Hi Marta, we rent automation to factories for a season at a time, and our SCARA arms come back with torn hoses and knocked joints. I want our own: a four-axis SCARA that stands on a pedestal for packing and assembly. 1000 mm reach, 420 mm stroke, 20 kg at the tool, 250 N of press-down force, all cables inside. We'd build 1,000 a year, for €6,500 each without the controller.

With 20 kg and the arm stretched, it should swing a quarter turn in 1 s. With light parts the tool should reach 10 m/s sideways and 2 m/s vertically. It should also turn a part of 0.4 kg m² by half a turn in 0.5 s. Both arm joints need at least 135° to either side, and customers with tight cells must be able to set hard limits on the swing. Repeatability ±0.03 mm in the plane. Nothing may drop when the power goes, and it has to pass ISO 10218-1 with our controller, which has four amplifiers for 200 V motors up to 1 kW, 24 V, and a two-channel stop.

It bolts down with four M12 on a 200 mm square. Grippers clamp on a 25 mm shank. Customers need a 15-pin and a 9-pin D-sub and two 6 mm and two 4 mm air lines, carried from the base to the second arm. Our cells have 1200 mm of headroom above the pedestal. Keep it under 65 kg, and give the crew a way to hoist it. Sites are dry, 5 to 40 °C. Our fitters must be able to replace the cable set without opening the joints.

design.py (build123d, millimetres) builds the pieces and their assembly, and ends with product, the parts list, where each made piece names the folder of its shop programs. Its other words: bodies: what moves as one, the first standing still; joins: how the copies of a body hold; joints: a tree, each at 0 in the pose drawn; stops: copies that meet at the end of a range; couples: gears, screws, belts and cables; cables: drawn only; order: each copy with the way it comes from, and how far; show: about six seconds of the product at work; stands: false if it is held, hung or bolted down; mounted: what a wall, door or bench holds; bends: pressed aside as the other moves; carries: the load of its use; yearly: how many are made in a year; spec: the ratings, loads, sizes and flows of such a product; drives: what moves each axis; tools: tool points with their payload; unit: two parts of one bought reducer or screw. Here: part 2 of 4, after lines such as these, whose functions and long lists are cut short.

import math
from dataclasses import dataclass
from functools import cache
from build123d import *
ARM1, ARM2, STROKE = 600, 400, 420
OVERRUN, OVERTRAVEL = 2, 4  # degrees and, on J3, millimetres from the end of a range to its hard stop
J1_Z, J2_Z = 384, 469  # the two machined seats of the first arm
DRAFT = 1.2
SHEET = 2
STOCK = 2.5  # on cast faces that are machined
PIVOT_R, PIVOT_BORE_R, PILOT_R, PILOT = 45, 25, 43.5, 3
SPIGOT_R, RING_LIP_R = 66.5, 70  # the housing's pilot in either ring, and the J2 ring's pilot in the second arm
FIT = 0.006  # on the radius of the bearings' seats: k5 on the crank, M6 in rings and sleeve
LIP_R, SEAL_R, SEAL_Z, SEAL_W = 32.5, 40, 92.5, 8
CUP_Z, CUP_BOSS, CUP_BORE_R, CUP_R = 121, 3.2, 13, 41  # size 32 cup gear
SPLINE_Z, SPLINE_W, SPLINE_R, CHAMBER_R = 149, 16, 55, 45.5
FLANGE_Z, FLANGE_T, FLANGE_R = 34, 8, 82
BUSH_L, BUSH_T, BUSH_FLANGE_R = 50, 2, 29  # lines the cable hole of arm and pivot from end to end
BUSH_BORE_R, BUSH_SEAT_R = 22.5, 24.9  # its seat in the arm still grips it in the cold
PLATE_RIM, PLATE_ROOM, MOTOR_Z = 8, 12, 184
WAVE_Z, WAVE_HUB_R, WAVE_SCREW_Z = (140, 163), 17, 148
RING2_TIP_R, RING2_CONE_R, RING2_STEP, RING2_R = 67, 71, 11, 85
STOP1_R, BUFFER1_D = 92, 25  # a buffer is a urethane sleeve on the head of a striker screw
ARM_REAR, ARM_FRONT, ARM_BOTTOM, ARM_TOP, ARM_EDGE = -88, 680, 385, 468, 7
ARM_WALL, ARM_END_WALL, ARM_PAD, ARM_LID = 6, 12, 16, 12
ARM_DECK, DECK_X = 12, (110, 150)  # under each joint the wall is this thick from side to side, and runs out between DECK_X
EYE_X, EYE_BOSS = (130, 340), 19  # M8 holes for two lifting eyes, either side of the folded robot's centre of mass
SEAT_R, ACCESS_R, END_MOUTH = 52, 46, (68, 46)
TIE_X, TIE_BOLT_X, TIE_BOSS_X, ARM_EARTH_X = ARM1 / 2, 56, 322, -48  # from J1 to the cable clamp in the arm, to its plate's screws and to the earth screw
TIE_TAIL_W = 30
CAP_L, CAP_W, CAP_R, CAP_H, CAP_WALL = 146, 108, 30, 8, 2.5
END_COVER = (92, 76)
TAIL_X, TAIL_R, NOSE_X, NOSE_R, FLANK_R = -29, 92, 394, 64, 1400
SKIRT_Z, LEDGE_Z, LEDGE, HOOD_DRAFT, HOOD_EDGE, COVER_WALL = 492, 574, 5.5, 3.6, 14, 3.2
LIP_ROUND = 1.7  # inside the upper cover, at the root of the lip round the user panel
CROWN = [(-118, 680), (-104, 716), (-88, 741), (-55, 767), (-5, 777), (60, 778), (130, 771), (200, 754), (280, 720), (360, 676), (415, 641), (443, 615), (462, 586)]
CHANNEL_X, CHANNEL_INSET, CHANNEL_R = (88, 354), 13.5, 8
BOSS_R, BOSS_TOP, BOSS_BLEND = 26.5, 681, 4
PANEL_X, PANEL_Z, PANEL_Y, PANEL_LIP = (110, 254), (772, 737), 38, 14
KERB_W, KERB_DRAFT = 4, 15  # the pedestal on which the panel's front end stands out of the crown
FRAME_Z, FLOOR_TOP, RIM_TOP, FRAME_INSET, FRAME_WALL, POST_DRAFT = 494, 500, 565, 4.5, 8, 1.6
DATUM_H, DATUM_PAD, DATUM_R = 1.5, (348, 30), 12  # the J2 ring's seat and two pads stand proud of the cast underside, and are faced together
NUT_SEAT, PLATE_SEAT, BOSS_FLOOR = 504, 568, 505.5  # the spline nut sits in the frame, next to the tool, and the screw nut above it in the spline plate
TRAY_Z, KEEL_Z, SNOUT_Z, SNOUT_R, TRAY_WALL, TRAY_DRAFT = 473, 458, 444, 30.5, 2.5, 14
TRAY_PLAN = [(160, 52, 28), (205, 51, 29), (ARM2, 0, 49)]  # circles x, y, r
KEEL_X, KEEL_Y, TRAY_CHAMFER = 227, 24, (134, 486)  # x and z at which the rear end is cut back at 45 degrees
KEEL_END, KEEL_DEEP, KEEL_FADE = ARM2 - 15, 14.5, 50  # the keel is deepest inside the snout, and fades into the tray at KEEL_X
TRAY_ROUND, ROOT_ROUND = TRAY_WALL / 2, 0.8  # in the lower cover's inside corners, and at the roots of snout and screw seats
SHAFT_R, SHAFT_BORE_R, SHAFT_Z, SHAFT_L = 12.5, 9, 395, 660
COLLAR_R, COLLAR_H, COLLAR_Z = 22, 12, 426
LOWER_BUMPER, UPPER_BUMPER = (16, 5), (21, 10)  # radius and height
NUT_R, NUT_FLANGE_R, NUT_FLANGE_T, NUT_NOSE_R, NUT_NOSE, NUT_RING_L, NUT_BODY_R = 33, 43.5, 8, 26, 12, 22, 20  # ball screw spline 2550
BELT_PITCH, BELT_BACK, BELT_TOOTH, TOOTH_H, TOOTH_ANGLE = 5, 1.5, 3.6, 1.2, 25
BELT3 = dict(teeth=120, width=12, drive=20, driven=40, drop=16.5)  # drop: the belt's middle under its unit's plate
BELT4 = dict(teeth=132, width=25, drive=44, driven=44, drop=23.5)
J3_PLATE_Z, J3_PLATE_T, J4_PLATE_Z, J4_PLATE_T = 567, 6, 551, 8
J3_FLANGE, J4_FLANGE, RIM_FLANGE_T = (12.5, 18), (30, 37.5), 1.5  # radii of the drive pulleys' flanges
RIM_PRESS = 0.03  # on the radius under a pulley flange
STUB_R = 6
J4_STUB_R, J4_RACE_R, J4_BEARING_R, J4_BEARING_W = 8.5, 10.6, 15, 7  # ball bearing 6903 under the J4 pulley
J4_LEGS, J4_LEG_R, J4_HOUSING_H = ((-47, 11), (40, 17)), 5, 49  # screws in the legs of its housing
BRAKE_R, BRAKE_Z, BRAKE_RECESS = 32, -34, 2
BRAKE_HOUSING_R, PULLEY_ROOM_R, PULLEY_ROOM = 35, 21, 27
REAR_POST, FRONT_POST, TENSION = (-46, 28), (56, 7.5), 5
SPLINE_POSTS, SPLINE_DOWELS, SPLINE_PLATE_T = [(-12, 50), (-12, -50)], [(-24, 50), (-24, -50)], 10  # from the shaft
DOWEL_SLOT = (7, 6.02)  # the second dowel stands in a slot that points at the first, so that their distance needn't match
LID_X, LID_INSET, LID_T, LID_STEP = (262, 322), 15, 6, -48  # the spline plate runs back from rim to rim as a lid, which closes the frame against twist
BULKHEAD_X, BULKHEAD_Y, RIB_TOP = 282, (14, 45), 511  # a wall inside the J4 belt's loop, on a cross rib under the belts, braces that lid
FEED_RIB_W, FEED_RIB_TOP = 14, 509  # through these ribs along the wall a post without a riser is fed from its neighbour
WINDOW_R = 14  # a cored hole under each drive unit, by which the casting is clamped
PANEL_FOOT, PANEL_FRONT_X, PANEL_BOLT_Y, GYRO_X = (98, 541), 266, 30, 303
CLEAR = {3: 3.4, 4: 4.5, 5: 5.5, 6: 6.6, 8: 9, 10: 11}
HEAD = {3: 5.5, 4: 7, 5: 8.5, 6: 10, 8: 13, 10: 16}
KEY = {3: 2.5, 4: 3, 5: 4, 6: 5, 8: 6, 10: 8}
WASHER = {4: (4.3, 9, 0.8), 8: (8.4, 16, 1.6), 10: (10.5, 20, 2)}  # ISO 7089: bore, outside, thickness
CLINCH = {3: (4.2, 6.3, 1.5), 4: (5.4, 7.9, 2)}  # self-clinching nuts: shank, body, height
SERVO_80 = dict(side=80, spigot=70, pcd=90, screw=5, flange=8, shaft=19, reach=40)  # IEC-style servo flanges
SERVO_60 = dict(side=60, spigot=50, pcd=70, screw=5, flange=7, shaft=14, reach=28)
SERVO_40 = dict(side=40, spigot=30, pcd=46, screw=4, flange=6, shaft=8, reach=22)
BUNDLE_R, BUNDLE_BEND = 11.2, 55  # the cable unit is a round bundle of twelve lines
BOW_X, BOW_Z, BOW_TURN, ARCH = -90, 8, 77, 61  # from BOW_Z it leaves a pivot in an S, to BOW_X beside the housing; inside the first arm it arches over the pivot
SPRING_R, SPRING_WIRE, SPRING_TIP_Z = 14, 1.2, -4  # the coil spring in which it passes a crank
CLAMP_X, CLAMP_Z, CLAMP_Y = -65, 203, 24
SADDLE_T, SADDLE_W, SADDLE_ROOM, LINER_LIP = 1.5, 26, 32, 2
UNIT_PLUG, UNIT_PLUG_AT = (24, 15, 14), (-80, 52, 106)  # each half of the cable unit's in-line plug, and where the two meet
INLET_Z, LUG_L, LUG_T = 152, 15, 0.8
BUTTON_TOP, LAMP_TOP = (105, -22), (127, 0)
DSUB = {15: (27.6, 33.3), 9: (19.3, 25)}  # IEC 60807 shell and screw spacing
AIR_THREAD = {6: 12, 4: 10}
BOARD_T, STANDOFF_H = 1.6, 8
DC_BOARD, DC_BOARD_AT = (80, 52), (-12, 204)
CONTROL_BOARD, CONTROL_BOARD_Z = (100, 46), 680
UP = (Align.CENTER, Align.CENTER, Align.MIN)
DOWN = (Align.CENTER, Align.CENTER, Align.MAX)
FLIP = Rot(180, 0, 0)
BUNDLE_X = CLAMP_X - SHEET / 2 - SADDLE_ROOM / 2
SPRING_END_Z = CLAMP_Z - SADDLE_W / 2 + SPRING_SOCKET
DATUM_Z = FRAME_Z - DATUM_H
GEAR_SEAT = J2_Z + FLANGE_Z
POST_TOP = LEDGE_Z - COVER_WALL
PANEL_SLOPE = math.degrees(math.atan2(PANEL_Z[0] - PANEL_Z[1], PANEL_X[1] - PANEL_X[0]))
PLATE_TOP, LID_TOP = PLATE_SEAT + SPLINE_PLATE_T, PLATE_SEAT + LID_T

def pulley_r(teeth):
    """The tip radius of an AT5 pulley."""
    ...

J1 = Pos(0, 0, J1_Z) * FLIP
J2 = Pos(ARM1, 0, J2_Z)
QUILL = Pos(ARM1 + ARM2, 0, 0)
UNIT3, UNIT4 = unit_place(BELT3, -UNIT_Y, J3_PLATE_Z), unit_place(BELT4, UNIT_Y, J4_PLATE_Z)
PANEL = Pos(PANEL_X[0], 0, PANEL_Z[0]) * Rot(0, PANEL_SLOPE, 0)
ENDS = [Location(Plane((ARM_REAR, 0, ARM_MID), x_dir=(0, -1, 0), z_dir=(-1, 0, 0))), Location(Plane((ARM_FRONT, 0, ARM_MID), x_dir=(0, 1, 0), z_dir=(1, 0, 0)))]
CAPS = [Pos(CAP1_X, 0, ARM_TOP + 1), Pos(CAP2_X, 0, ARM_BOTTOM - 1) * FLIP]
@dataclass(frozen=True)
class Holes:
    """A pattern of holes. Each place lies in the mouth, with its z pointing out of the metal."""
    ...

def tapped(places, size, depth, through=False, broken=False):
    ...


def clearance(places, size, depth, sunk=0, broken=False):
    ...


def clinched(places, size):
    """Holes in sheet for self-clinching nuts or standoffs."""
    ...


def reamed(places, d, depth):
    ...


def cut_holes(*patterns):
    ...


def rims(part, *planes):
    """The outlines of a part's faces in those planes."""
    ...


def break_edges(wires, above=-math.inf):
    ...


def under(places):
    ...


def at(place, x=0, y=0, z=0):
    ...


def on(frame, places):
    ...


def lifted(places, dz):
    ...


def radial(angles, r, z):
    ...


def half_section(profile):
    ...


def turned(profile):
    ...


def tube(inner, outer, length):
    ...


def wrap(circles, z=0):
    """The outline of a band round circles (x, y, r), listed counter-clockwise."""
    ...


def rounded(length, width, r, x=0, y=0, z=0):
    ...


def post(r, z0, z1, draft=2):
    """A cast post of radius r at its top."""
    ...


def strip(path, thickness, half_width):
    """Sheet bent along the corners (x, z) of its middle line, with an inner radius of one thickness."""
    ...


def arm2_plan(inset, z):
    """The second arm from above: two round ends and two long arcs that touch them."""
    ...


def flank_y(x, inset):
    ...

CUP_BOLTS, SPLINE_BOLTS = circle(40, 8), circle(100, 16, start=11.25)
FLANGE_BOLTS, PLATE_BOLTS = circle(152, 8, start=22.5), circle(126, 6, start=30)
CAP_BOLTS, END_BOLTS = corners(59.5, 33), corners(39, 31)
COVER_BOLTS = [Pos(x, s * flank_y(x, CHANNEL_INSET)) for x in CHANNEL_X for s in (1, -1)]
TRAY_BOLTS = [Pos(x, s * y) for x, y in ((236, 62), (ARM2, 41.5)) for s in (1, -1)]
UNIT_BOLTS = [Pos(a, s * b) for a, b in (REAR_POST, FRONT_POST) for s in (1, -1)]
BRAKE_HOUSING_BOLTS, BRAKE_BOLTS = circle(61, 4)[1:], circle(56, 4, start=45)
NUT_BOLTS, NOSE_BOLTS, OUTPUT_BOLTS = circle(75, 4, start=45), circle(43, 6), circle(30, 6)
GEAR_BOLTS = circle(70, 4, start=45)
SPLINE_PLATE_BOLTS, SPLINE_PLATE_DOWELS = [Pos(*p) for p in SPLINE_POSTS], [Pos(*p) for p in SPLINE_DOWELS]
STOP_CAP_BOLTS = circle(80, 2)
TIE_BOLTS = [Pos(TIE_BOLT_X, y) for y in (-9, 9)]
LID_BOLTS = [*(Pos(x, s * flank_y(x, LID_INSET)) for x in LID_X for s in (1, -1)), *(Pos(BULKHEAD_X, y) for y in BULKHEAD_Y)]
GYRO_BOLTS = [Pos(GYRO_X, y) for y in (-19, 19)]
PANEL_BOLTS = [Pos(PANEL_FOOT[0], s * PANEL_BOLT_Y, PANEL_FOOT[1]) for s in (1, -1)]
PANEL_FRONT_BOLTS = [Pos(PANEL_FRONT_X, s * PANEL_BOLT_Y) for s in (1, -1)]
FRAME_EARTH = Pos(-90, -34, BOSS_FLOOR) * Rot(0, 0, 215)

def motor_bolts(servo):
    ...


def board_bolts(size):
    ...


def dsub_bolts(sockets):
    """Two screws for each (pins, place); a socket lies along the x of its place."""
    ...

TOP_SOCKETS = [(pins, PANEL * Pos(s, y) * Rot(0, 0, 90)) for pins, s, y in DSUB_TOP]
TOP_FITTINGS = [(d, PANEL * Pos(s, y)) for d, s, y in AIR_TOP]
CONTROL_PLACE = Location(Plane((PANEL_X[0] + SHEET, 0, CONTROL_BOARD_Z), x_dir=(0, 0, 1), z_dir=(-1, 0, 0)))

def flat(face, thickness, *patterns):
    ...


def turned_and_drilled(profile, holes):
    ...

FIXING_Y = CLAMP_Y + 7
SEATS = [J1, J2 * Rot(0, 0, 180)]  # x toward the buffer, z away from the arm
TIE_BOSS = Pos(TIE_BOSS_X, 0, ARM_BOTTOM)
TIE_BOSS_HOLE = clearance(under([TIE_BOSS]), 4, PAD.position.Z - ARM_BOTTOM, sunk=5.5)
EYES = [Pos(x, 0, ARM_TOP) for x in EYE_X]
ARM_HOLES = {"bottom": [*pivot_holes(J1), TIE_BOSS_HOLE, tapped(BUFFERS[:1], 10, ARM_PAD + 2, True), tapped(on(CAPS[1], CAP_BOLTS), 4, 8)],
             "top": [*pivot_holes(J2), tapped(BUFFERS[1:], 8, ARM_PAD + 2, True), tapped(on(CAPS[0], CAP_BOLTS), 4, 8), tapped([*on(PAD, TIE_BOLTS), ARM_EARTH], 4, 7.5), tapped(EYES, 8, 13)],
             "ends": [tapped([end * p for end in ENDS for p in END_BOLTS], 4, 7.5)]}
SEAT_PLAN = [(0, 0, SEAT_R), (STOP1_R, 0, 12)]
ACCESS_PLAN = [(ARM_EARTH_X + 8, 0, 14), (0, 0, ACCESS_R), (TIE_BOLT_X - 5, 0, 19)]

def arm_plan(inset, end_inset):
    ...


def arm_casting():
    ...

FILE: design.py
@cache
def arm_core():
    """The room inside, carried on through both ends and both access openings."""
    with BuildPart() as core:
        extrude(arm_plan(ARM_WALL + 0.5, ARM_END_WALL + STOCK), amount=(ARM_TOP - ARM_BOTTOM) / 2 - ARM_WALL, both=True)
        for seat in SEATS:
            with BuildSketch(Plane(seat * FLIP * Plane.XZ.location)):
                Polygon((-ARM1 / 4, 0), (DECK_X[1], 0), (DECK_X[1], ARM_WALL + 1), (DECK_X[0], ARM_DECK + 1), (-ARM1 / 4, ARM_DECK + 1), align=None)
            extrude(amount=ARM1 / 4, both=True, mode=Mode.SUBTRACT)
        fillet([e for e in core.edges() if e.bounding_box().size.Z < ARM_DECK and not (e.bounding_box().size.X < 1 and 0 < e.center().X < ARM1)], 4)
        for seat in SEATS:
            add(extrude(wrap([(x, y, r + 6) for x, y, r in SEAT_PLAN]), amount=ARM_PAD + 2, taper=10, mode=Mode.PRIVATE).moved(seat * FLIP), mode=Mode.SUBTRACT)
        with Locations(*under(EYES)):
            Cone(12, 8, EYE_BOSS, align=UP, mode=Mode.SUBTRACT)
        with Locations(TIE_BOSS):
            Cone(10, 7, TIE_BOSS_HOLE.depth, align=UP, mode=Mode.SUBTRACT)
        for cap, seat in zip(CAPS, SEATS):
            with Locations(*on(cap * FLIP, CAP_BOLTS)):
                Cone(11, 8, ARM_LID + 1, align=UP, mode=Mode.SUBTRACT)
            for pair in (ACCESS_PLAN[:2], ACCESS_PLAN[1:]):
                add(extrude(wrap(pair, J2_Z - J1_Z - 15), amount=40, taper=2, mode=Mode.PRIVATE).moved(seat * FLIP))
        for end in ENDS:
            extrude(end * rounded(*END_MOUTH, 10, z=-20), amount=65)
    return core.part


@cache
def arm_faced():
    with BuildPart() as arm:
        add(arm_casting())
        with Locations((ARM_REAR, 0, J1_Z)):
            Box(ARM_FRONT - ARM_REAR, 200, J2_Z - J1_Z, align=(Align.MIN, Align.CENTER, Align.MIN), mode=Mode.INTERSECT)
    return arm.part


@cache
def make_first_arm():
    with BuildPart() as arm:
        add(arm_faced())
        break_edges(rims(arm.part, Plane(J1), Plane(J2)))
        add(arm_core(), mode=Mode.SUBTRACT)
        with Locations(J1, J2):
            add(turned([(0, 0), (PILOT_R + 0.5, 0), (PILOT_R, -0.5), (PILOT_R, -PILOT), (BUSH_SEAT_R, -PILOT), (BUSH_SEAT_R, -ARM_PAD), (ACCESS_R - 3, -ARM_PAD), (ACCESS_R - 3, -ARM_PAD - 6), (0, -ARM_PAD - 6)]), mode=Mode.SUBTRACT)
        cut_holes(*sum(ARM_HOLES.values(), []))
    return arm.part


TIE = Pos(TIE_X, 0, SHEET) * Rot(0, 0, 90)  # the saddle on an arm cable plate
CLAMP_LEGS = [Pos(s * CLAMP_Y, 0, SADDLE_T) for s in (1, -1)]
TIE_NUTS, TIE_END_NUT = on(TIE, lifted(CLAMP_LEGS, -SADDLE_T)), Pos(TIE_BOSS_X, 0, SHEET)
TIE_HOLES = [clinched([*TIE_NUTS, TIE_END_NUT], 4)]


def make_arm_cable_plate():
    """Carries the one cable clamp in the middle of the first arm, so that each joint twists half the arm's run. It is pushed in by its tail."""
    tail, neck, head = TIE_BOLT_X - 7, TIE_X - SADDLE_W / 2 - 2, TIE_BOSS_X + 8
    with BuildSketch() as plan:
        half = [(tail, TIE_TAIL_W / 2), (neck - 25, TIE_TAIL_W / 2), (neck, FIXING_Y), (head, FIXING_Y)]
        Polygon(*[(x, -y) for x, y in half], *half[::-1], align=None)
        fillet(plan.vertices(), 4)
    return flat(plan.face(), SHEET, clearance(lifted(TIE_BOLTS, SHEET), 4, SHEET), Holes([Pos(STOP1_R, 0, SHEET)], 14, SHEET), *TIE_HOLES)


CAP_SEAT = 3.6


def cap_outside():
    with BuildPart() as cap:
        extrude(rounded(CAP_L, CAP_W, CAP_R), amount=CAP_H, taper=25)
        fillet(cap.faces().sort_by(Axis.Z)[-1].edges(), 4)
        with Locations(*lifted(CAP_BOLTS, CAP_SEAT)):
            Cone(4.1, 4.5, CAP_H, align=UP, mode=Mode.SUBTRACT)
    return cap.part


def cap_inside():
    with BuildPart() as room:
        extrude(rounded(CAP_L - 7, CAP_W - 7, CAP_R - 3.5), amount=CAP_H - CAP_WALL, taper=25)
        fillet(room.faces().sort_by(Axis.Z)[-1].edges(), 1.5)
        with Locations(*CAP_BOLTS):
            Cone(6.3, 7, CAP_H, align=UP, mode=Mode.SUBTRACT)
            Cone(2.45, 2.25, CAP_SEAT, align=UP)
    return room.part


def make_arm_cap():
    with BuildPart() as cap:
        add(cap_outside())
        add(cap_inside(), mode=Mode.SUBTRACT)
    return cap.part


def make_end_cover():
    return flat(rounded(*END_COVER, 6), SHEET, clearance(lifted(END_BOLTS, SHEET), 4, SHEET))


# ================================================================ second arm: frame
PLATE_PLACE = Pos(ARM2, 0, PLATE_SEAT)
DATUMS = [(0, 0, RING2_R + 0.5), *((DATUM_PAD[0], s * DATUM_PAD[1], DATUM_R) for s in (1, -1))]  # circles x, y, r
FIXTURE_HOLES = clearance(under([Pos(x, y, DATUM_Z) for x, y, _ in DATUMS[1:]]), 6, BOSS_FLOOR - DATUM_Z)
FRAME_HOLES = {"top": [tapped(on(UNIT3, UNIT_BOLTS), 5, 15), tapped(on(UNIT4, UNIT_BOLTS), 4, 9), tapped(on(PLATE_PLACE, SPLINE_PLATE_BOLTS), 5, 11), reamed(on(PLATE_PLACE, SPLINE_PLATE_DOWELS), 6, 8),
                       tapped(lifted(COVER_BOLTS, POST_TOP), 4, 14), tapped(PANEL_BOLTS, 4, 9), tapped(lifted(LID_BOLTS, PLATE_SEAT), 5, 11), tapped([FRAME_EARTH], 4, 7.5)],
               "bottom": [FIXTURE_HOLES, clearance(under(lifted(FLANGE_BOLTS, DATUM_Z)), 6, GEAR_SEAT - DATUM_Z + 2), tapped(under(on(Pos(ARM2, 0, FRAME_Z), NUT_BOLTS)), 5, NUT_SEAT - FRAME_Z + 2, True),
                          tapped(under(lifted(TRAY_BOLTS[:2], FRAME_Z)), 4, 8.5), tapped(under(lifted(TRAY_BOLTS[2:], FRAME_Z)), 4, NUT_SEAT - FRAME_Z + 2, True)]}
FRAME_POSTS = [*((p.position, 7) for unit in (UNIT3, UNIT4) for p in on(unit, UNIT_BOLTS[:2])), *((p.position, 6) for p in (*lifted(COVER_BOLTS, POST_TOP), *PANEL_BOLTS, *lifted(LID_BOLTS[:4], PLATE_SEAT)))]
TWIN_POSTS = [*(on(unit, UNIT_BOLTS[2:]) for unit in (UNIT3, UNIT4)), *(on(PLATE_PLACE, pair) for pair in zip(SPLINE_PLATE_BOLTS, SPLINE_PLATE_DOWELS)), lifted(LID_BOLTS[4:], PLATE_SEAT)]  # posts with two holes
FRAME_WEBS = [*((p.position, 15) for p in LID_BOLTS[:4]), *(((a.position + b.position) / 2, 26) for a, b in TWIN_POSTS[2:4])]  # they join the lid's posts to the wall
OUTER_POSTS = [at(UNIT4, *REAR_POST), at(UNIT3, REAR_POST[0], -REAR_POST[1])]
FEED_RIBS = [*((Pos(p.X, s * flank_y(p.X, CHANNEL_INSET)), cover) for p, s, cover in zip(OUTER_POSTS, (1, -1), COVER_BOLTS)), *zip(LID_BOLTS[:2], LID_BOLTS[2:4])]
FRAME_SEATS = [(0, RING_LIP_R, GEAR_SEAT, FLANGE_R + 0.5), (ARM2, NUT_R, NUT_SEAT, NUT_FLANGE_R + 0.5)]  # x, bore, height and radius of the flange's seat


@cache
def frame_casting(stock=0):
    """A tray with posts, drawn from its underside; stock stands on the posts' tops and under the datums."""
    foot = FLOOR_TOP - 1
    with BuildPart() as casting:
        extrude(arm2_plan(FRAME_INSET, FRAME_Z), amount=RIM_TOP - FRAME_Z, taper=DRAFT)
        with BuildPart(mode=Mode.SUBTRACT) as room:
            loft([arm2_plan(FRAME_INSET + FRAME_WALL, FLOOR_TOP), arm2_plan(FRAME_INSET + FRAME_WALL - 1.8, RIM_TOP + 1)], ruled=True)
            fillet(room.faces().sort_by(Axis.Z)[0].edges(), 3)
            for (x, y, _), width in FRAME_WEBS:
                extrude(rounded(width, 24, 3, x, y + math.copysign(9, y), foot), amount=RIM_TOP - foot - 1, taper=POST_DRAFT, mode=Mode.SUBTRACT)
            for x, r in ((-20, 110), (ARM2 + 20, 85)):
                add(Pos(x, 0) * post(r, FRAME_Z, BOSS_FLOOR, 30), mode=Mode.SUBTRACT)
        add([Pos(p.X, p.Y) * post(r, foot, p.Z + stock, POST_DRAFT) for p, r in FRAME_POSTS])
        add([p * post(7, foot, BOSS_FLOOR + 2, 10) for p in TRAY_BOLTS[:2]])
        for x, y, r in DATUMS:
            with Locations((x, y, FRAME_Z)):
                Cone(r - (DATUM_H + stock) * math.tan(math.radians(POST_DRAFT)), r, DATUM_H + stock, align=DOWN)
        extrude(rounded(8, 2 * flank_y(BULKHEAD_X, FRAME_INSET + 3), 2, x=BULKHEAD_X, z=foot), amount=RIB_TOP - foot, taper=5)
        for pair in FEED_RIBS:
            extrude(wrap([(p.position.X, p.position.Y, FEED_RIB_W / 2) for p in pair], foot), amount=FEED_RIB_TOP - foot, taper=POST_DRAFT)
        for pair in TWIN_POSTS:
            high = pair[0].position.Z - foot
            extrude(wrap([(p.position.X, p.position.Y, 6 + high * math.tan(math.radians(POST_DRAFT))) for p in pair], foot), amount=high + stock, taper=POST_DRAFT)
        for unit in (UNIT3, UNIT4):
            x, y, _ = max((p.position for p in on(unit, UNIT_BOLTS)), key=lambda p: abs(p.Y))
            extrude(rounded(12, 14, 2, x, y + math.copysign(7, y), foot), amount=J4_PLATE_Z - FLOOR_TOP - 3, taper=POST_DRAFT)
            with Locations((unit.position.X, unit.position.Y, FRAME_Z)):
                Cone(WINDOW_R, WINDOW_R + 0.5, 10, align=UP, mode=Mode.SUBTRACT)
    return casting.part


@cache
def make_second_arm():
    with BuildPart() as frame:
        add(frame_casting())
        break_edges(rims(frame.part, Plane.XY.offset(FRAME_Z), Plane.XY.offset(DATUM_Z)))
        for x, bore, seat, face in FRAME_SEATS:
            with Locations((x, 0, 0)):
                add(turned([(0, DATUM_Z), (bore, DATUM_Z), (bore, seat - 0.5), (bore + 0.5, seat), (face, seat), (face, RIM_TOP), (0, RIM_TOP)]), mode=Mode.SUBTRACT)
        cut_holes(*sum(FRAME_HOLES.values(), []))
    return frame.part


# ================================================================ second arm: covers
def crown_side(inset):
    line = Edge.make_spline(CROWN)
    with BuildSketch(Plane.XZ.offset(-120)) as side:
        with BuildLine():
            top = Spline(*[line @ (k / 32) + (line % (k / 32)).cross(Vector(0, 0, 1)) * inset for k in range(33)])
            Polyline(top @ 1, (NOSE_X + NOSE_R + 20, SKIRT_Z), (TAIL_X - TAIL_R - 30, SKIRT_Z), top @ 0)
        make_face()
    return side.sketch


@cache
def cover_body(inset):
    """The upper cover's outside, or with the wall as inset the room in it."""
    lean = math.tan(math.radians(HOOD_DRAFT))
    with BuildPart() as body:
        extrude(arm2_plan(LEDGE + inset - 10 * lean, LEDGE_Z - 10), amount=240, taper=HOOD_DRAFT)
        extrude(crown_side(inset), amount=240, dir=(0, -1, 0), mode=Mode.INTERSECT)
        fillet(body.faces().filter_by(GeomType.EXTRUSION)[0].edges(), HOOD_EDGE - inset)
        with Locations((ARM2, 0)):
            add(post(BOSS_R - inset, LEDGE_Z, BOSS_TOP, DRAFT))
        fillet(body.edges(Select.NEW), BOSS_BLEND + inset)
        for place in COVER_BOLTS:
            x, y, _ = place.position
            r, out = CHANNEL_R + inset, math.copysign(40, y)
            loft([wrap([(x, y, r + grow), (x, y + out, r + grow + 3)], z) for grow, z in ((0, LEDGE_Z - 12), (4.5, LEDGE_Z + 220))], ruled=True, mode=Mode.SUBTRACT)
            fillet([e for e in body.edges(Select.NEW) if e.center().Z > LEDGE_Z], 2.5 - inset / 2)
        with BuildPart() as skirt:
            extrude(arm2_plan(inset, SKIRT_Z), amount=LEDGE_Z - inset - SKIRT_Z, taper=1.1)
            fillet(skirt.faces().sort_by(Axis.Z)[-1].edges(), 2.5 - inset / 2)
    return body.part


def panel_window(grow, top):
    """A prism round the user panel that widens upward from the lip's sloping edge."""
    length, middle = PANEL_X[1] - PANEL_X[0] + 2 * grow, sum(PANEL_X) / 2
    with BuildPart() as window:
        loft([rounded(length + more, 2 * (PANEL_Y + grow) + more, grow + 0.5, x=middle, z=z) for more, z in ((0, PANEL_Z[1] - 20), (2.4, top))], ruled=True)
        split(bisect_by=Plane(PANEL * Pos(0, 0, -PANEL_LIP)))
    return window.part


@cache
def cover_outside():
    length = math.hypot(PANEL_X[1] - PANEL_X[0], PANEL_Z[0] - PANEL_Z[1])
    with BuildPart() as outside:
        add(cover_body(0))
        extrude(PANEL * rounded(length + 2 * KERB_W, 2 * (PANEL_Y + KERB_W), KERB_W, x=length / 2), amount=-PANEL_LIP + 4, taper=-KERB_DRAFT)
    return outside.part


@cache
def cover_room():
    with BuildPart() as room:
        add(cover_body(COVER_WALL))
        add(panel_window(COVER_WALL, PANEL_Z[0] + 15), mode=Mode.SUBTRACT)
        fillet(room.edges(Select.NEW), LIP_ROUND)
    return room.part


def cover_openings():
    return [panel_window(0.6, PANEL_Z[0] + 15), *(p * Solid.make_cone(2.25, 2.35, COVER_WALL, Plane.XY.offset(POST_TOP)) for p in COVER_BOLTS)]


@cache
def make_upper_cover():
    with BuildPart() as cover:
        add(cover_outside())
        add(cover_room(), mode=Mode.SUBTRACT)
        add(cover_openings(), mode=Mode.SUBTRACT)
    return cover.part


def tray_plan(inset, z):
    (x0, y0, r0), (x1, y1, r1), (x2, _, r2) = TRAY_PLAN
    return wrap([(x0, y0, r0 - inset), (x0, -y0, r0 - inset), (x1, -y1, r1 - inset), (x2, 0, r2 - inset), (x1, y1, r1 - inset)], z)


def tray_rounds(inset):
    """The radii of outward and of hollow corners, which keep the wall even."""
    return TRAY_ROUND + TRAY_WALL - inset, TRAY_ROUND + inset


def keel_section(x, inset):
    """The keel across x, with round edges and roots; over KEEL_FADE it flattens out into the tray's bottom."""
    depth, share = KEEL_DEEP * max(x - KEEL_X, KEEL_FADE) / (KEEL_END - KEEL_X), min((x - KEEL_X) / KEEL_FADE, 1)
    half_turn = math.radians(90 - TRAY_DRAFT) / 2
    edge = Vector(KEEL_Y - inset * math.tan(half_turn), -depth)
    root = edge + Vector(depth * math.tan(math.radians(TRAY_DRAFT)), depth)
    up, out = (root - edge).normalized(), Vector(1, 0)
    a, b = (r * math.tan(half_turn) for r in tray_rounds(inset))
    flank = [(edge - out * a, edge, edge + up * a), (edge + up * a, root - up * b), (root - up * b, root, root + out * b), (root + out * b, root + Vector(b, 8))]
    left, right = ([[Vector(x, s * p.X, TRAY_Z + inset + max(p.Y, share * p.Y)) for p in run] for run in flank] for s in (1, -1))
    runs = [(right[0][0], left[0][0]), *left, (left[-1][-1], right[-1][-1]), *(run[::-1] for run in right[::-1])]
    return Face(Wire([Edge.make_line(*run) if len(run) == 2 else Edge.make_bezier(*run, weights=[1, math.cos(half_turn), 1]) for run in runs]))


def tray_snout(inset):
    outward, hollow = tray_rounds(inset)
    steps = [(SNOUT_R - inset, SNOUT_Z + inset), (SNOUT_R + 0.5 - inset, KEEL_Z - 2 + inset), (SNOUT_R + 4 - inset, KEEL_Z - 1 + inset)]
    with BuildPart() as snout:
        with BuildSketch(Plane.XZ) as section:
            Polygon((0, SNOUT_Z + inset), *steps, (SNOUT_R + 11 - inset, TRAY_Z + 6), (0, TRAY_Z + 6), align=None)
            for corner, r in zip(steps, (min(outward, TRAY_WALL), hollow, outward)):
                fillet(section.vertices().sort_by_distance(corner)[0], r)
        revolve(axis=Axis.Z)
    return snout.part

@cache
def tray_body(inset):
    """The lower cover's outside, or with the wall as inset the room in it."""
    lean, outward = math.tan(math.radians(TRAY_DRAFT)), tray_rounds(inset)[0]
    cut_back = Plane((TRAY_CHAMFER[0], 0, TRAY_CHAMFER[1]), z_dir=(1, 0, 1)).offset(inset)
    with BuildPart() as body:
        loft([tray_plan(inset + (FRAME_Z - TRAY_Z - inset) * lean, TRAY_Z + inset), tray_plan(inset, FRAME_Z)], ruled=True)
        fillet(body.faces().sort_by(Axis.Z)[0].edges(), 4.5 - inset)
        split(bisect_by=cut_back)
        fillet(body.faces().filter_by(cut_back)[0].edges(), outward)
        loft([keel_section(x, inset) for x in (KEEL_X, KEEL_X + KEEL_FADE, KEEL_END)], ruled=True)
        with Locations((ARM2, 0)):
            add(tray_snout(inset))
        fillet(body.edges(Select.NEW), ROOT_ROUND + 0.6 * inset)
        for x, y, _ in (p.position for p in TRAY_BOLTS):  # each screw lies in a notch of the flank
            with BuildPart(mode=Mode.SUBTRACT) as notch:
                loft([wrap([(x, y, r + 0.8 * inset), (x, y + math.copysign(25, y), r + inset + 2)], z) for r, z in ((5.4, KEEL_Z - 3), (4.4, FRAME_Z - 3 + 1.6 * inset))], ruled=True)
                fillet(notch.faces().sort_by(Axis.Z)[-1].edges(), ROOT_ROUND)
            if inset:
                fillet([e for e in body.edges(Select.NEW) if e.center().Z < FRAME_Z - 0.1], TRAY_ROUND)
    return body.part


def tray_openings():
    return [Pos(ARM2, 0) * Solid.make_cone(COLLAR_R + 1.2, COLLAR_R + 1, TRAY_WALL, Plane.XY.offset(SNOUT_Z)), *(p * Solid.make_cone(2.35, 2.25, 3, Plane.XY.offset(FRAME_Z - 3)) for p in TRAY_BOLTS)]


@cache
def make_lower_cover():
    with BuildPart() as cover:
        add(tray_body(0))
        add(tray_body(TRAY_WALL), mode=Mode.SUBTRACT)
        add(tray_openings(), mode=Mode.SUBTRACT)
    return cover.part


# ================================================================ second arm: panel, bracket, boards
def under_panel(x, depth):
    """The point (x, z) that lies depth under the user panel's face."""
    slope = math.radians(PANEL_SLOPE)
    return x, PANEL_Z[0] - depth / math.cos(slope) - (x - PANEL_X[0]) * math.tan(slope)


FRONT_LEG, REAR_LEG, FRONT_FOOT, REAR_FOOT = PANEL_X[1] - SHEET / 2, PANEL_X[0] + SHEET / 2, LID_TOP + SHEET / 2, PANEL_FOOT[1] + SHEET / 2
PANEL_PATH = [under_panel(PANEL_X[0], SHEET / 2), under_panel(FRONT_LEG, SHEET / 2), (FRONT_LEG, FRONT_FOOT), (PANEL_FRONT_X + 7, FRONT_FOOT)]
BRACKET_PATH = [(PANEL_FOOT[0] - 7, REAR_FOOT), (REAR_LEG, REAR_FOOT), under_panel(REAR_LEG, 1.5 * SHEET), under_panel(PANEL_X[0] + 17, 1.5 * SHEET)]
BRACKET_FEET, PANEL_FEET = lifted(PANEL_BOLTS, SHEET), lifted(PANEL_FRONT_BOLTS, LID_TOP + SHEET)
BRACKET_BOLTS = [PANEL * Pos(11, s * PANEL_BOLT_Y) for s in (1, -1)]
BUTTON, LAMP = PANEL * Pos(*BUTTON_TOP), PANEL * Pos(*LAMP_TOP)
PANEL_HOLES = [Holes(dsub_bolts(TOP_SOCKETS), 3.2, SHEET)]
BRACKET_HOLES = [clinched(lifted(BRACKET_BOLTS, -SHEET), 4), clinched(under(on(CONTROL_PLACE, board_bolts(CONTROL_BOARD))), 3)]


def make_user_panel():
    with BuildPart() as panel:
        add(strip(PANEL_PATH, SHEET, PANEL_Y))
        for pins, place in TOP_SOCKETS:
            extrude(place * rounded(DSUB[pins][0] + 0.4, 11, 2), amount=-SHEET, mode=Mode.SUBTRACT)
        cut_holes(clearance(PANEL_FEET + BRACKET_BOLTS, 4, SHEET), Holes([BUTTON], 12.5, SHEET), Holes([LAMP], 16.5, SHEET), *PANEL_HOLES, *(Holes([p], AIR_THREAD[d] + 0.5, SHEET) for d, p in TOP_FITTINGS))
    return panel.part


def make_panel_bracket():
    with BuildPart() as bracket:
        add(strip(BRACKET_PATH, SHEET, PANEL_Y))
        cut_holes(clearance(BRACKET_FEET, 4, SHEET), *BRACKET_HOLES)
    return bracket.part


def bare_board(size):
    return flat(rounded(*size, 2), BOARD_T, Holes(lifted(board_bolts(size), BOARD_T), 3.2, BOARD_T))


def make_control_board():
    return bare_board(CONTROL_BOARD)


def make_dc_board():
    return bare_board(DC_BOARD)


# ================================================================ J3 and J4 units; z = 0 is the underside of a unit's plate, x runs along its belt
def unit_plan():
    (rear, wide), (front, narrow) = REAR_POST, FRONT_POST
    return wrap([(rear - 2.5, wide, 7), (rear - 2.5, -wide, 7), (25, -28, 7), (front + 2.5, -narrow, 7), (front + 2.5, narrow, 7), (25, 28, 7)])


def tension_slots(size):
    return [p * wrap([(-TENSION / 2, 0, CLEAR[size] / 2), (TENSION / 2, 0, CLEAR[size] / 2)]) for p in UNIT_BOLTS]


def hook_hole(thickness):
    """A force gauge pulls the unit back by this hole while its screws are tightened."""
    return Holes([Pos(REAR_POST[0] - 2.5, 0, thickness)], 6, thickness)


def unit_plate(thickness, bore, screw, holes):
    with BuildPart() as plate:
        extrude(unit_plan(), amount=thickness)
        extrude(tension_slots(screw), amount=thickness, mode=Mode.SUBTRACT)
        add(turned([(0, 0), (bore / 2, 0), (bore / 2, thickness - 0.3), (bore / 2 + 0.3, thickness), (0, thickness)]), mode=Mode.SUBTRACT)
        cut_holes(*holes)
    return plate.part


GEAR_SPIGOT = 56
J3_PLATE_HOLES = [tapped(lifted(motor_bolts(SERVO_60), J3_PLATE_T), 5, J3_PLATE_T, True), tapped(lifted(BRAKE_HOUSING_BOLTS, J3_PLATE_T), 4, J3_PLATE_T, True), hook_hole(J3_PLATE_T)]
J4_HOUSING_BOLTS = [Pos(x, s * y) for (x, y), sides in zip(J4_LEGS, ((1, -1), (-1, 1))) for s in sides]
J4_PLATE_HOLES = [tapped(lifted(GEAR_BOLTS, J4_PLATE_T), 5, J4_PLATE_T, True), clearance(lifted(J4_HOUSING_BOLTS, J4_PLATE_T), 4, J4_PLATE_T), hook_hole(J4_PLATE_T)]


def make_j3_plate():
    return unit_plate(J3_PLATE_T, SERVO_60["spigot"] + 0.02, 5, J3_PLATE_HOLES)


def make_j4_plate():
    return unit_plate(J4_PLATE_T, GEAR_SPIGOT + 0.04, 4, J4_PLATE_HOLES)


BRAKE_PILOT_R, BRAKE_PILOT, BRAKE_END = SERVO_60["spigot"] / 2 - 0.01, 2.5, BRAKE_Z - BRAKE_RECESS
BRAKE_HOUSING_PROFILE = [(11, BRAKE_Z), (BRAKE_R + 0.02, BRAKE_Z), (BRAKE_R + 0.02, BRAKE_END, 0.3), (BRAKE_HOUSING_R + 1, BRAKE_END, 0.3), (BRAKE_HOUSING_R + 1, 0, 0.3), (BRAKE_PILOT_R, 0),
                         (BRAKE_PILOT_R, BRAKE_PILOT, 0.4), (PULLEY_ROOM_R, BRAKE_PILOT, 0.4), (PULLEY_ROOM_R, -PULLEY_ROOM), (11, -PULLEY_ROOM)]
BRAKE_HOUSING_HOLES = {"brake": [clearance(under(lifted(BRAKE_HOUSING_BOLTS, BRAKE_END)), 4, -BRAKE_END, sunk=-BRAKE_END - 25), tapped(under(lifted(BRAKE_BOLTS, BRAKE_Z)), 4, 8)]}


def make_brake_housing():
    """A cup round the J3 pulley, open toward the belt. Its spigot shares the motor's bore in the plate, and its recess centres the brake."""
    with BuildPart() as housing:
        revolve(half_section(BRAKE_HOUSING_PROFILE), Axis.Z)
        with Locations((0, 0, -PULLEY_ROOM)):
            Box(2 * BRAKE_HOUSING_R, 2 * PULLEY_ROOM_R - 1, 2 * PULLEY_ROOM, align=(Align.MIN, Align.CENTER, Align.MIN), mode=Mode.SUBTRACT)
        cut_holes(*BRAKE_HOUSING_HOLES["brake"])
    return housing.part


def groove_width(depth):
    """The width of an AT5 groove that far under the pulley's rim; the belt's tooth fills it."""
    return BELT_TOOTH - 2 * depth * math.tan(math.radians(TOOTH_ANGLE))


def tooth_gaps(teeth, z0, z1):
    """The AT5 grooves of a pulley; the belt's teeth rest on their floors."""
    rim = pulley_r(teeth)
    flank = [(math.sqrt((rim - depth) ** 2 - groove_width(depth) ** 2 / 4), groove_width(depth) / 2) for depth in (TOOTH_H, -0.2)]
    with BuildPart() as gaps:
        with BuildSketch(Plane.XY.offset(z0)):
            with PolarLocations(0, teeth):
                Polygon((rim - TOOTH_H, 0), *[(x, -y) for x, y in flank], (rim + 0.5, 0), *flank[::-1], align=None)
        extrude(amount=z1 - z0)
    return gaps.part


def teeth_z(belt):
    return tuple(s * (belt["width"] / 2 + 1) - belt["drop"] for s in (-1, 1))


def drive_rim(belt, flange):
    """The toothed rim between the seats of its two flanges, from below."""
    (z0, z1), seat, rim = teeth_z(belt), flange[0] + RIM_PRESS, pulley_r(belt["drive"])
    return [(seat, z0 - RIM_FLANGE_T, 0.2), (seat, z0), (rim, z0), (rim, z1), (seat, z1), (seat, z1 + RIM_FLANGE_T, 0.2)]


def flange_places(belt):
    return [Pos(0, 0, z) for z in (teeth_z(belt)[0] - RIM_FLANGE_T, teeth_z(belt)[1])]


HUB_SCREW_Z, STUB_SCREW_Z, STUB_TIP, STUB_FLAT = -4, BRAKE_Z - 25, BRAKE_Z - 28, 8
HUB_SHOULDER, J3_HUB_R, J3_SHAFT_END = BRAKE_Z - 2, J3_FLANGE[0] - 0.5, J3_PLATE_T - SERVO_60["reach"]
OUTPUT_Z, J4_WEB = -7, 23.5  # the planetary gear's output face, and the pulley's thickness under its screws
J3_RIM, J4_RIM = drive_rim(BELT3, J3_FLANGE), drive_rim(BELT4, J4_FLANGE)
J3_PULLEY_PROFILE = [(0, STUB_TIP), (STUB_R - 0.01, STUB_TIP, 0.5), (STUB_R - 0.01, HUB_SHOULDER), (STUB_R + 2.5, HUB_SHOULDER), (STUB_R + 2.5, J3_RIM[0][1]), *J3_RIM,
                     (J3_HUB_R, J3_RIM[-1][1]), (J3_HUB_R, 1, 0.5), (SERVO_60["shaft"] / 2 + 0.01, 1, 0.3), (SERVO_60["shaft"] / 2 + 0.01, J3_SHAFT_END), (0, J3_SHAFT_END)]
J3_PULLEY_HOLES = {"side": [tapped(radial((0, 90), J3_HUB_R, HUB_SCREW_Z), 5, 6.5, True)]}
J4_END = J4_RIM[0][1]
J4_BEARING_Z = J4_END - 1 - J4_BEARING_W
J4_PULLEY_PROFILE = [(0, J4_BEARING_Z), (J4_STUB_R + FIT, J4_BEARING_Z, 0.5), (J4_STUB_R + FIT, J4_END - 1), (J4_RACE_R - 0.3, J4_END - 1), (J4_RACE_R - 0.3, J4_END), *J4_RIM,
                     (20, J4_RIM[-1][1]), (20, OUTPUT_Z), (6.99, OUTPUT_Z), (6.99, OUTPUT_Z + 3, 0.5), (0, OUTPUT_Z + 3)]
J4_PULLEY_HOLES = {"web": [clearance(under(lifted(OUTPUT_BOLTS, J4_END)), 4, OUTPUT_Z - J4_END, sunk=OUTPUT_Z - J4_END - J4_WEB)]}
J4_ROOM_R, J4_ROOM_Z, J4_LIP_Z = J4_FLANGE[1] + 1, J4_BEARING_Z + J4_BEARING_W, J4_BEARING_Z - 0.5
J4_HOUSING_HOLES = [tapped(J4_HOUSING_BOLTS, 4, 9.2)]


def j4_housing_plan():
    legs = [(p.position.X, p.position.Y, J4_LEG_R) for p in J4_HOUSING_BOLTS]
    return wrap([*legs[:2], (0, -10, J4_BEARING_R), *legs[2:], (0, 10, J4_BEARING_R)])


def make_j4_housing():
    """A stirrup under the J4 pulley, one leg behind it and one inside the belt's loop. Its bearing shares the belt's pull with the gear's, and centres it before its screws are tightened."""
    with BuildPart() as housing:
        extrude(j4_housing_plan(), amount=-J4_HOUSING_H)
        revolve(half_section([(0, 0), (J4_ROOM_R, 0), (J4_ROOM_R, J4_ROOM_Z), (J4_BEARING_R + 0.01, J4_ROOM_Z, 0.5), (J4_BEARING_R + 0.01, J4_LIP_Z), (0, J4_LIP_Z)]), Axis.Z, mode=Mode.SUBTRACT)
        cut_holes(*J4_HOUSING_HOLES)
    return housing.part


def pulley(profile, holes, teeth, span):
    with BuildPart() as wheel:
        revolve(half_section(profile), Axis.Z)
        add(tooth_gaps(teeth, *span), mode=Mode.SUBTRACT)
        cut_holes(*sum(holes.values(), []))
    return wheel.part


def make_j3_pulley():
    with BuildPart() as wheel:
        add(pulley(J3_PULLEY_PROFILE, J3_PULLEY_HOLES, BELT3["drive"], teeth_z(BELT3)))
        with Locations(*[Rot(0, 0, a) * Pos(STUB_R + 1.5, 0, STUB_TIP) for a in (0, 90)]):
            Box(4, 12, STUB_FLAT, align=UP, mode=Mode.SUBTRACT)
    return wheel.part


def make_j4_pulley():
    return pulley(J4_PULLEY_PROFILE, J4_PULLEY_HOLES, BELT4["drive"], teeth_z(BELT4))


def make_j3_pulley_flange():
    return tube(*J3_FLANGE, RIM_FLANGE_T)


def make_pulley_flange():
    return tube(*J4_FLANGE, RIM_FLANGE_T)


# ================================================================ shaft unit; a nut's z = 0 is the seat of its flange, +z toward its pulley
SPLINE_NUT, SCREW_NUT = QUILL * Pos(0, 0, NUT_SEAT), QUILL * Pos(0, 0, PLATE_SEAT) * FLIP
NUT_SUNK = 4
SPLINE_TAIL = NUT_SEAT - (COLLAR_Z + COLLAR_H + OVERTRAVEL + LOWER_BUMPER[1])
STOP_CAP_H = SHAFT_Z + SHAFT_L - COLLAR_H - STROKE - OVERTRAVEL - UPPER_BUMPER[1] - PLATE_TOP
SCREW_TAIL = SPLINE_PLATE_T + STOP_CAP_H - 5
NUT_PULLEY_Z, SPLINE_PULLEY_Z = (NUT_NOSE - 2, NUT_NOSE + BELT3["width"] + 1), (NUT_NOSE - 2, NUT_NOSE + BELT4["width"])


def nut_pulley_profile(belt, span):
    rim, (z0, z1) = pulley_r(belt["driven"]), span
    return [(NUT_NOSE_R + 0.02, z0, 0.3), (rim, z0), (rim, z1, 0.5), (SHAFT_R + 1, z1, 0.5), (SHAFT_R + 1, NUT_NOSE), (NUT_NOSE_R + 0.02, NUT_NOSE)]


def nut_pulley_holes(span, sunk):
    return {"top": [clearance(lifted(NOSE_BOLTS, span[1]), 5, span[1] - NUT_NOSE, sunk=sunk)]}


NUT_PULLEY_PROFILE, NUT_PULLEY_HOLES = nut_pulley_profile(BELT3, NUT_PULLEY_Z), nut_pulley_holes(NUT_PULLEY_Z, 5.5)
SPLINE_PULLEY_PROFILE, SPLINE_PULLEY_HOLES = nut_pulley_profile(BELT4, SPLINE_PULLEY_Z), nut_pulley_holes(SPLINE_PULLEY_Z, 6.5)


def make_nut_pulley():
    return pulley(NUT_PULLEY_PROFILE, NUT_PULLEY_HOLES, BELT3["driven"], NUT_PULLEY_Z)


def make_spline_pulley():
    return pulley(SPLINE_PULLEY_PROFILE, SPLINE_PULLEY_HOLES, BELT4["driven"], SPLINE_PULLEY_Z)


def on_plate(places):
    """Places of the second arm, seen from the spline plate's underside."""
    return under(on(Pos(-ARM2, 0), places))


SPLINE_PLATE_HOLES = [tapped(under(NUT_BOLTS), 5, SPLINE_PLATE_T, True), tapped(under(STOP_CAP_BOLTS) + on_plate(PANEL_FRONT_BOLTS), 4, SPLINE_PLATE_T, True), tapped(on_plate(GYRO_BOLTS), 3, SPLINE_PLATE_T, True),
                      clearance(under(SPLINE_PLATE_BOLTS) + on_plate(LID_BOLTS), 5, SPLINE_PLATE_T), Holes(under(SPLINE_PLATE_DOWELS[:1]), 6, SPLINE_PLATE_T, "ream")]


def dowel_slot():
    long, wide = DOWEL_SLOT
    return SPLINE_PLATE_DOWELS[1] * wrap([(0, s * (long - wide) / 2, wide / 2) for s in (1, -1)])


def spline_plate_plan():
    x0, y0 = SPLINE_POSTS[0]
    (x2, y2, _), (x1, y1, _) = (p.position for p in on_plate(LID_BOLTS[:4:2]))
    with BuildSketch() as plan:
        add(wrap([(0, 0, NUT_FLANGE_R + 0.5), (x0, y0, 5), (x1, y1, 5), (x2, y2, 5), (x2, -y2, 5), (x1, -y1, 5), (x0, -y0, 5)]))
        with Locations(*on(Pos(-ARM2, 0), COVER_BOLTS[2:])):
            Circle(CHANNEL_R + COVER_WALL + 2.3, mode=Mode.SUBTRACT)
    return plan.face()


def make_spline_plate():
    """Holds the shaft unit's upper nut; its dowel holes and the frame's are each cut with their nut's seat."""
    with BuildPart() as plate:
        extrude(spline_plate_plan(), amount=SPLINE_PLATE_T)
        with Locations((LID_STEP, 0, LID_T)):
            Box(ARM2, ARM2, SPLINE_PLATE_T, align=(Align.MAX, Align.CENTER, Align.MIN), mode=Mode.SUBTRACT)
        add(turned([(0, 0), (NUT_R + 0.51, 0), (NUT_R + 0.01, 0.5), (NUT_R + 0.01, SPLINE_PLATE_T), (0, SPLINE_PLATE_T)]), mode=Mode.SUBTRACT)
        extrude(dowel_slot(), amount=SPLINE_PLATE_T, mode=Mode.SUBTRACT)
        cut_holes(*SPLINE_PLATE_HOLES)
    return plate.part


CAP_FLANGE_T, CAP_SKIRT = 3, NUT_RING_L - SPLINE_PLATE_T + 1
STOP_CAP_PROFILE = [(NUT_R + 0.05, 0, 0.5), (NUT_FLANGE_R + 0.5, 0, 0.3), (NUT_FLANGE_R + 0.5, CAP_FLANGE_T, 0.3), (NUT_R + 3, CAP_FLANGE_T), (NUT_R + 3, CAP_SKIRT + 4), (UPPER_BUMPER[0] + 2.5, STOP_CAP_H + 1),
                    (UPPER_BUMPER[0] + 0.1, STOP_CAP_H + 1), (UPPER_BUMPER[0] + 0.1, STOP_CAP_H), (SHAFT_R + 1, STOP_CAP_H), (SHAFT_R + 1, STOP_CAP_H - 4), (NUT_BODY_R + 1, STOP_CAP_H - 4),
                    (NUT_BODY_R + 1, STOP_CAP_H - 7), (NUT_R + 0.05, CAP_SKIRT)]
STOP_CAP_HOLES = {"bottom": [clearance(under(STOP_CAP_BOLTS), 4, CAP_FLANGE_T)]}


def make_stop_cap():
    """Stands over the turning screw nut, and carries the bumper that the top collar lands on."""
    return turned_and_drilled(STOP_CAP_PROFILE, STOP_CAP_HOLES)


COLLAR_PROFILE = [(SHAFT_R, 0, 0.3), (COLLAR_R, 0, 0.6), (COLLAR_R, COLLAR_H, 0.6), (SHAFT_R, COLLAR_H, 0.3)]
COLLAR_SLIT, COLLAR_SCREW_X, COLLAR_SEAT = 1.5, 16.8, 4.5
COLLAR_SCREW = Pos(COLLAR_SCREW_X, -COLLAR_SEAT, COLLAR_H / 2) * Rot(90, 0, 0)
COLLAR_HOLES = [clearance([COLLAR_SCREW * Pos(0, 0, 14)], 4, 14 + COLLAR_SEAT, sunk=14), tapped([COLLAR_SCREW * Pos(0, 0, -COLLAR_SEAT)], 4, 17, True)]


TOP_COLLAR_PROFILE = [(SHAFT_R, 0), *COLLAR_PROFILE[1:3], (SHAFT_R, COLLAR_H)]


def slit_collar(profile):
    with BuildPart() as collar:
        revolve(half_section(profile), Axis.Z)
        Box(COLLAR_R + 1, COLLAR_SLIT, COLLAR_H, align=(Align.MIN, Align.CENTER, Align.MIN), mode=Mode.SUBTRACT)
        with Locations(COLLAR_SCREW):
            Box(COLLAR_R, COLLAR_HOLES[0].counterbore[0], COLLAR_R, align=(Align.MIN, Align.CENTER, Align.MIN), mode=Mode.SUBTRACT)
        cut_holes(*COLLAR_HOLES)
    return collar.part


def make_shaft_collar():
    return slit_collar(COLLAR_PROFILE)


def make_top_collar():
    """Screwed onto the shaft's M25 x 1.5 end and locked by its clamp screw, so that it catches a falling load."""
    return slit_collar(TOP_COLLAR_PROFILE)


# ================================================================ bought parts, modelled to their catalogue sizes
@cache
def make_cap_screw(d, length):
    with BuildPart() as screw:
        revolve(half_section([(0, -length), (d / 2, -length, min(0.12 * d, 0.6)), (d / 2, 0), (HEAD[d] / 2, 0), (HEAD[d] / 2, d, 0.08 * d), (0, d)]), Axis.Z)
        with BuildSketch(Plane.XY.offset(d)):
            RegularPolygon(KEY[d] / 2, 6, major_radius=False)
        extrude(amount=-0.55 * d, mode=Mode.SUBTRACT)
    return screw.part


@cache
def make_button_screw(d, length):
    with BuildPart() as screw:
        revolve(half_section([(0, -length), (d / 2, -length, 0.12 * d), (d / 2, 0), (0.95 * d, 0), (0.95 * d, 0.1 * d), (0.75 * d, 0.35 * d), (0.4 * d, 0.55 * d), (0, 0.55 * d)]), Axis.Z)
        with BuildSketch(Plane.XY.offset(0.55 * d)):
            RegularPolygon(KEY[d] / 2 - 0.25, 6, major_radius=False)
        extrude(amount=-0.33 * d, mode=Mode.SUBTRACT)
    return screw.part


@cache
def make_sunk_screw(d, length):
    with BuildPart() as screw:
        revolve(half_section([(0, -length), (d / 2, -length, 0.1 * d), (d / 2, -0.62 * d), (1.12 * d, 0), (0, 0)]), Axis.Z)
        with BuildSketch():
            RegularPolygon(KEY[d] / 2 - 0.25, 6, major_radius=False)
        extrude(amount=-0.44 * d, mode=Mode.SUBTRACT)
    return screw.part


@cache
def make_set_screw(d, length):
    with BuildPart() as screw:
        revolve(half_section([(0, -length), (d / 2, -length, 0.12 * d), (d / 2, 0), (0, 0)]), Axis.Z)
        with BuildSketch():
            RegularPolygon(d / 4, 6, major_radius=False)
        extrude(amount=-0.39 * length, mode=Mode.SUBTRACT)
    return screw.part


def hexagon(across, z0, z1):
    with BuildSketch(Plane.XY.offset(z0)) as plan:
        RegularPolygon(across / 2, 6, major_radius=False)
    return extrude(plan.sketch, amount=z1 - z0, mode=Mode.PRIVATE)


@cache
def make_hex_nut(d, height):
    with BuildPart() as nut:
        add(hexagon({3: 5.5, 4: 7, 10: 16, 12: 18, 16: 24}[d], 0, height))
        Cylinder(d / 2, height, align=UP, mode=Mode.SUBTRACT)
    return nut.part


def make_thin_nut(d):
    return make_hex_nut(d, d / 2)


@cache
def make_clinch_nut(d):
    shank, body, height = CLINCH[d]
    return turned([(d / 2, -0.9), (shank / 2, -0.9), (shank / 2, 0), (body / 2, 0), (body / 2, height), (d / 2, height)])


def make_washer(d):
    bore, outside, thickness = WASHER[d]
    return tube(bore / 2, outside / 2, thickness)


def make_jack_screw():
    """Holds a D-sub socket behind its panel, and takes the screw of its plug."""
    with BuildPart() as screw:
        add(hexagon(4.8, 0, 4))
        Cylinder(1.5, 6.5, align=DOWN)
        cut_holes(Holes([Pos(0, 0, 4)], 3, 3.2))
    return screw.part


def make_earth_lug():
    with BuildPart() as lug:
        extrude(wrap([(0, 0, 4), (0, LUG_L - 2, 2)]), amount=LUG_T)
        with Locations(Pos(0, LUG_L, 2) * Rot(-90, 0, 0)):
            Cylinder(2, 8, align=DOWN)
        Cylinder(2.15, LUG_T, align=UP, mode=Mode.SUBTRACT)
    return lug.part


def make_dowel():
    return turned([(0, 0), (3, 0, 0.6), (3, 14, 0.6), (0, 14)])


def make_oring(bore):
    with BuildPart() as ring:
        Torus(bore / 2 + 1, 1)
    return ring.part


def bearing_rings(bore, outside, width):
    """Inner and outer ring."""
    mid, race = (bore + outside) / 2, lambda gap: [(mid + gap - 1, 0), (mid + gap - 1, width / 2 - 2), (mid + gap + 1, width / 2), (mid + gap - 1, width / 2 + 2), (mid + gap - 1, width)]
    return turned([(bore, 0, 0.5), *race(0), (bore, width, 0.5)]), turned([(outside, 0, 0.5), *race(0.06), (outside, width, 0.5)])


def make_snap_ring(inner, outer, thickness):
    with BuildPart() as ring:
        add(tube(inner, outer, thickness))
        Box(outer, 4 * thickness, thickness, align=(Align.MIN, Align.CENTER, Align.MIN), mode=Mode.SUBTRACT)
    return ring.part


def make_lip_seal():
    outside = SEAL_R + 0.1  # its rubber case is squeezed into the bore
    return turned([(LIP_R + 1, 0), (outside, 0, 0.4), (outside, SEAL_W, 0.4), (SEAL_R - 1.5, SEAL_W), (SEAL_R - 1.5, 2), (LIP_R + 2.5, 2), (LIP_R + 2.5, SEAL_W - 1), (LIP_R + 1, SEAL_W - 1), (LIP_R, SEAL_W - 2.5), (LIP_R + 1, 2)])


def make_cable_bush():
    return turned([(BUSH_BORE_R, BUSH_T, 1), (BUSH_FLANGE_R, BUSH_T), (BUSH_FLANGE_R, 0), (PIVOT_BORE_R + 0.02, 0), (PIVOT_BORE_R + 0.02, BUSH_T - BUSH_L, 0.8), (BUSH_BORE_R, BUSH_T - BUSH_L, 1)])


def bow():
    """Corners (x, z) of the cable unit's middle in a cartridge, from the clamp on the motor plate to the pivot."""
    turn = math.radians(BOW_TURN)
    knee = BOW_Z + BUNDLE_BEND * math.tan(turn / 2)
    return [(BUNDLE_X, CLAMP_Z - 20), (BOW_X, CLAMP_Z - 65), (BOW_X, knee - BOW_X / math.tan(turn)), (0, knee)]


def make_cable_spring():
    """Clamped on the motor plate; its other end stands free in the bush. The lines twist inside it, and the crank's post meets only the spring."""
    with BuildPart() as spring:
        with BuildLine(Plane.XZ):
            FilletPolyline((BUNDLE_X, SPRING_END_Z), *bow(), (0, SPRING_TIP_Z), radius=BUNDLE_BEND)
        with BuildSketch(Plane((BUNDLE_X, 0, SPRING_END_Z))):
            Circle(SPRING_R)
            Circle(SPRING_R - SPRING_WIRE, mode=Mode.SUBTRACT)
        sweep()
    return spring.part


def make_unit_socket():
    """The keyed shroud of an in-line connector; z = 0 is its mouth."""
    wide, deep, long = UNIT_PLUG
    with BuildPart() as socket:
        extrude(rounded(wide, deep, 1), amount=long)
        add(plug_nose(0.1), mode=Mode.SUBTRACT)
    return socket.part


def plug_nose(play):
    wide, deep, long = UNIT_PLUG
    with BuildPart() as nose:
        Box(wide - 2.4 + play, deep - 2.4 + play, long / 2, align=UP)
        chamfer(nose.edges().filter_by(Axis.Z).group_by(Axis.Y)[-1], 2)
    return nose.part


def make_unit_plug():
    wide, deep, long = UNIT_PLUG
    with BuildPart() as plug:
        extrude(rounded(wide, deep, 1), amount=-long)
        add(plug_nose(0))
    return plug.part


def make_circular_spline():
    end = SPLINE_Z + SPLINE_W
    profile = [(CUP_R + 0.1, SPLINE_Z - 4), (CHAMBER_R - 0.5, SPLINE_Z - 4, 0.5), (CHAMBER_R - 0.5, SPLINE_Z), (SPLINE_R - 0.01, SPLINE_Z, 0.5), (SPLINE_R - 0.01, end, 0.5), (CUP_R + 0.1, end)]
    return turned_and_drilled(profile, {"top": [clearance(lifted(SPLINE_BOLTS, end), 5, SPLINE_W)]})


def make_flexspline():
    floor, end = CUP_Z + CUP_BOSS, SPLINE_Z + SPLINE_W
    profile = [(CUP_BORE_R, CUP_Z), (26.5, CUP_Z), (26.5, floor - 0.8), (CUP_R - 0.3, floor - 0.8, 1), (CUP_R - 0.3, SPLINE_Z), (CUP_R, SPLINE_Z), (CUP_R, end), (CUP_R - 1.1, end), (CUP_R - 1.1, floor, 0.6), (CUP_BORE_R, floor)]
    return turned_and_drilled(profile, {"top": [Holes(lifted(CUP_BOLTS, floor), 8.8, CUP_BOSS)]})


WAVE_TAPS = [tapped(radial((0, 90), WAVE_HUB_R, WAVE_SCREW_Z), 5, 9.5, True)]


def make_wave_generator():
    """Its hub stops on the end of the motor's shaft, and drives the cam through an Oldham coupling."""
    bore, (z0, z1), seat = SERVO_80["shaft"] / 2, WAVE_Z, MOTOR_Z - SERVO_80["reach"]
    profile = [(bore - 3, z0), (WAVE_HUB_R, z0, 0.5), (WAVE_HUB_R, z1 - 12), (CUP_R - 1.15, z1 - 12, 0.8), (CUP_R - 1.15, z1, 0.8), (30, z1), (30, z1 - 3), (WAVE_HUB_R, z1 - 3), (WAVE_HUB_R, z1), (bore, z1, 0.5),
               (bore, seat), (bore - 3, seat)]
    return turned_and_drilled(profile, {"side": WAVE_TAPS})


def rotor_outline(servo, length, gap):
    shaft, core = servo["shaft"] / 2 + gap, servo["side"] / 4 + 6 * gap
    return [(shaft, 12 - gap), (core, 12 - gap), (core, length - 42 + gap), (shaft, length - 42 + gap), (shaft, length - 14 + gap), (0, length - 14 + gap)]


def motor_plugs(servo, length):
    """The power and the encoder plug, and on the smallest motor that of its brake; each z points along its lead."""
    return [Pos(servo["side"] / 2 + 13, 0, length - back) * Rot(0, 90, 0) for back in (46, 14, 72)[:3 if servo is SERVO_40 else 2]]


def make_servo_case(servo, length):
    """Flange, stator and encoder of an AC servo motor with its keyed plugs; z = 0 is the flange's face."""
    side, shaft = servo["side"], servo["shaft"] / 2
    with BuildPart() as case:
        extrude(rounded(side, side, side / 16), amount=length - 26)
        extrude(rounded(side - 4, side - 4, side / 4, z=length - 26), amount=26)
        Cylinder(servo["spigot"] / 2, 3 if side > 40 else 2.5, align=DOWN)
        with Locations(*lifted(motor_bolts(servo), servo["flange"])):
            with Locations((12 - HEAD[servo["screw"]] / 2 - 1, 0, 0)):
                Box(24, 40, length, align=UP, mode=Mode.SUBTRACT)
        with Locations(*motor_plugs(servo, length)):
            Box(16, 20, 16, align=DOWN)
        revolve(half_section([(0, -3), (shaft + 0.03, -3), *rotor_outline(servo, length, 0.03)]), Axis.Z, mode=Mode.SUBTRACT)
        cut_holes(clearance(lifted(motor_bolts(servo), servo["flange"]), servo["screw"], servo["flange"]))
    return case.part


def make_servo_rotor(servo, length, flats):
    shaft = servo["shaft"] / 2
    with BuildPart() as rotor:
        revolve(half_section([(0, -servo["reach"]), (shaft, -servo["reach"], 0.5), *rotor_outline(servo, length, 0)]), Axis.Z)
        if flats:
            with Locations(*[Rot(0, 0, a) * Pos(shaft + 1, 0, -servo["reach"]) for a in (0, 90)]):
                Box(4, 2 * shaft, flats, align=UP, mode=Mode.SUBTRACT)
    return rotor.part
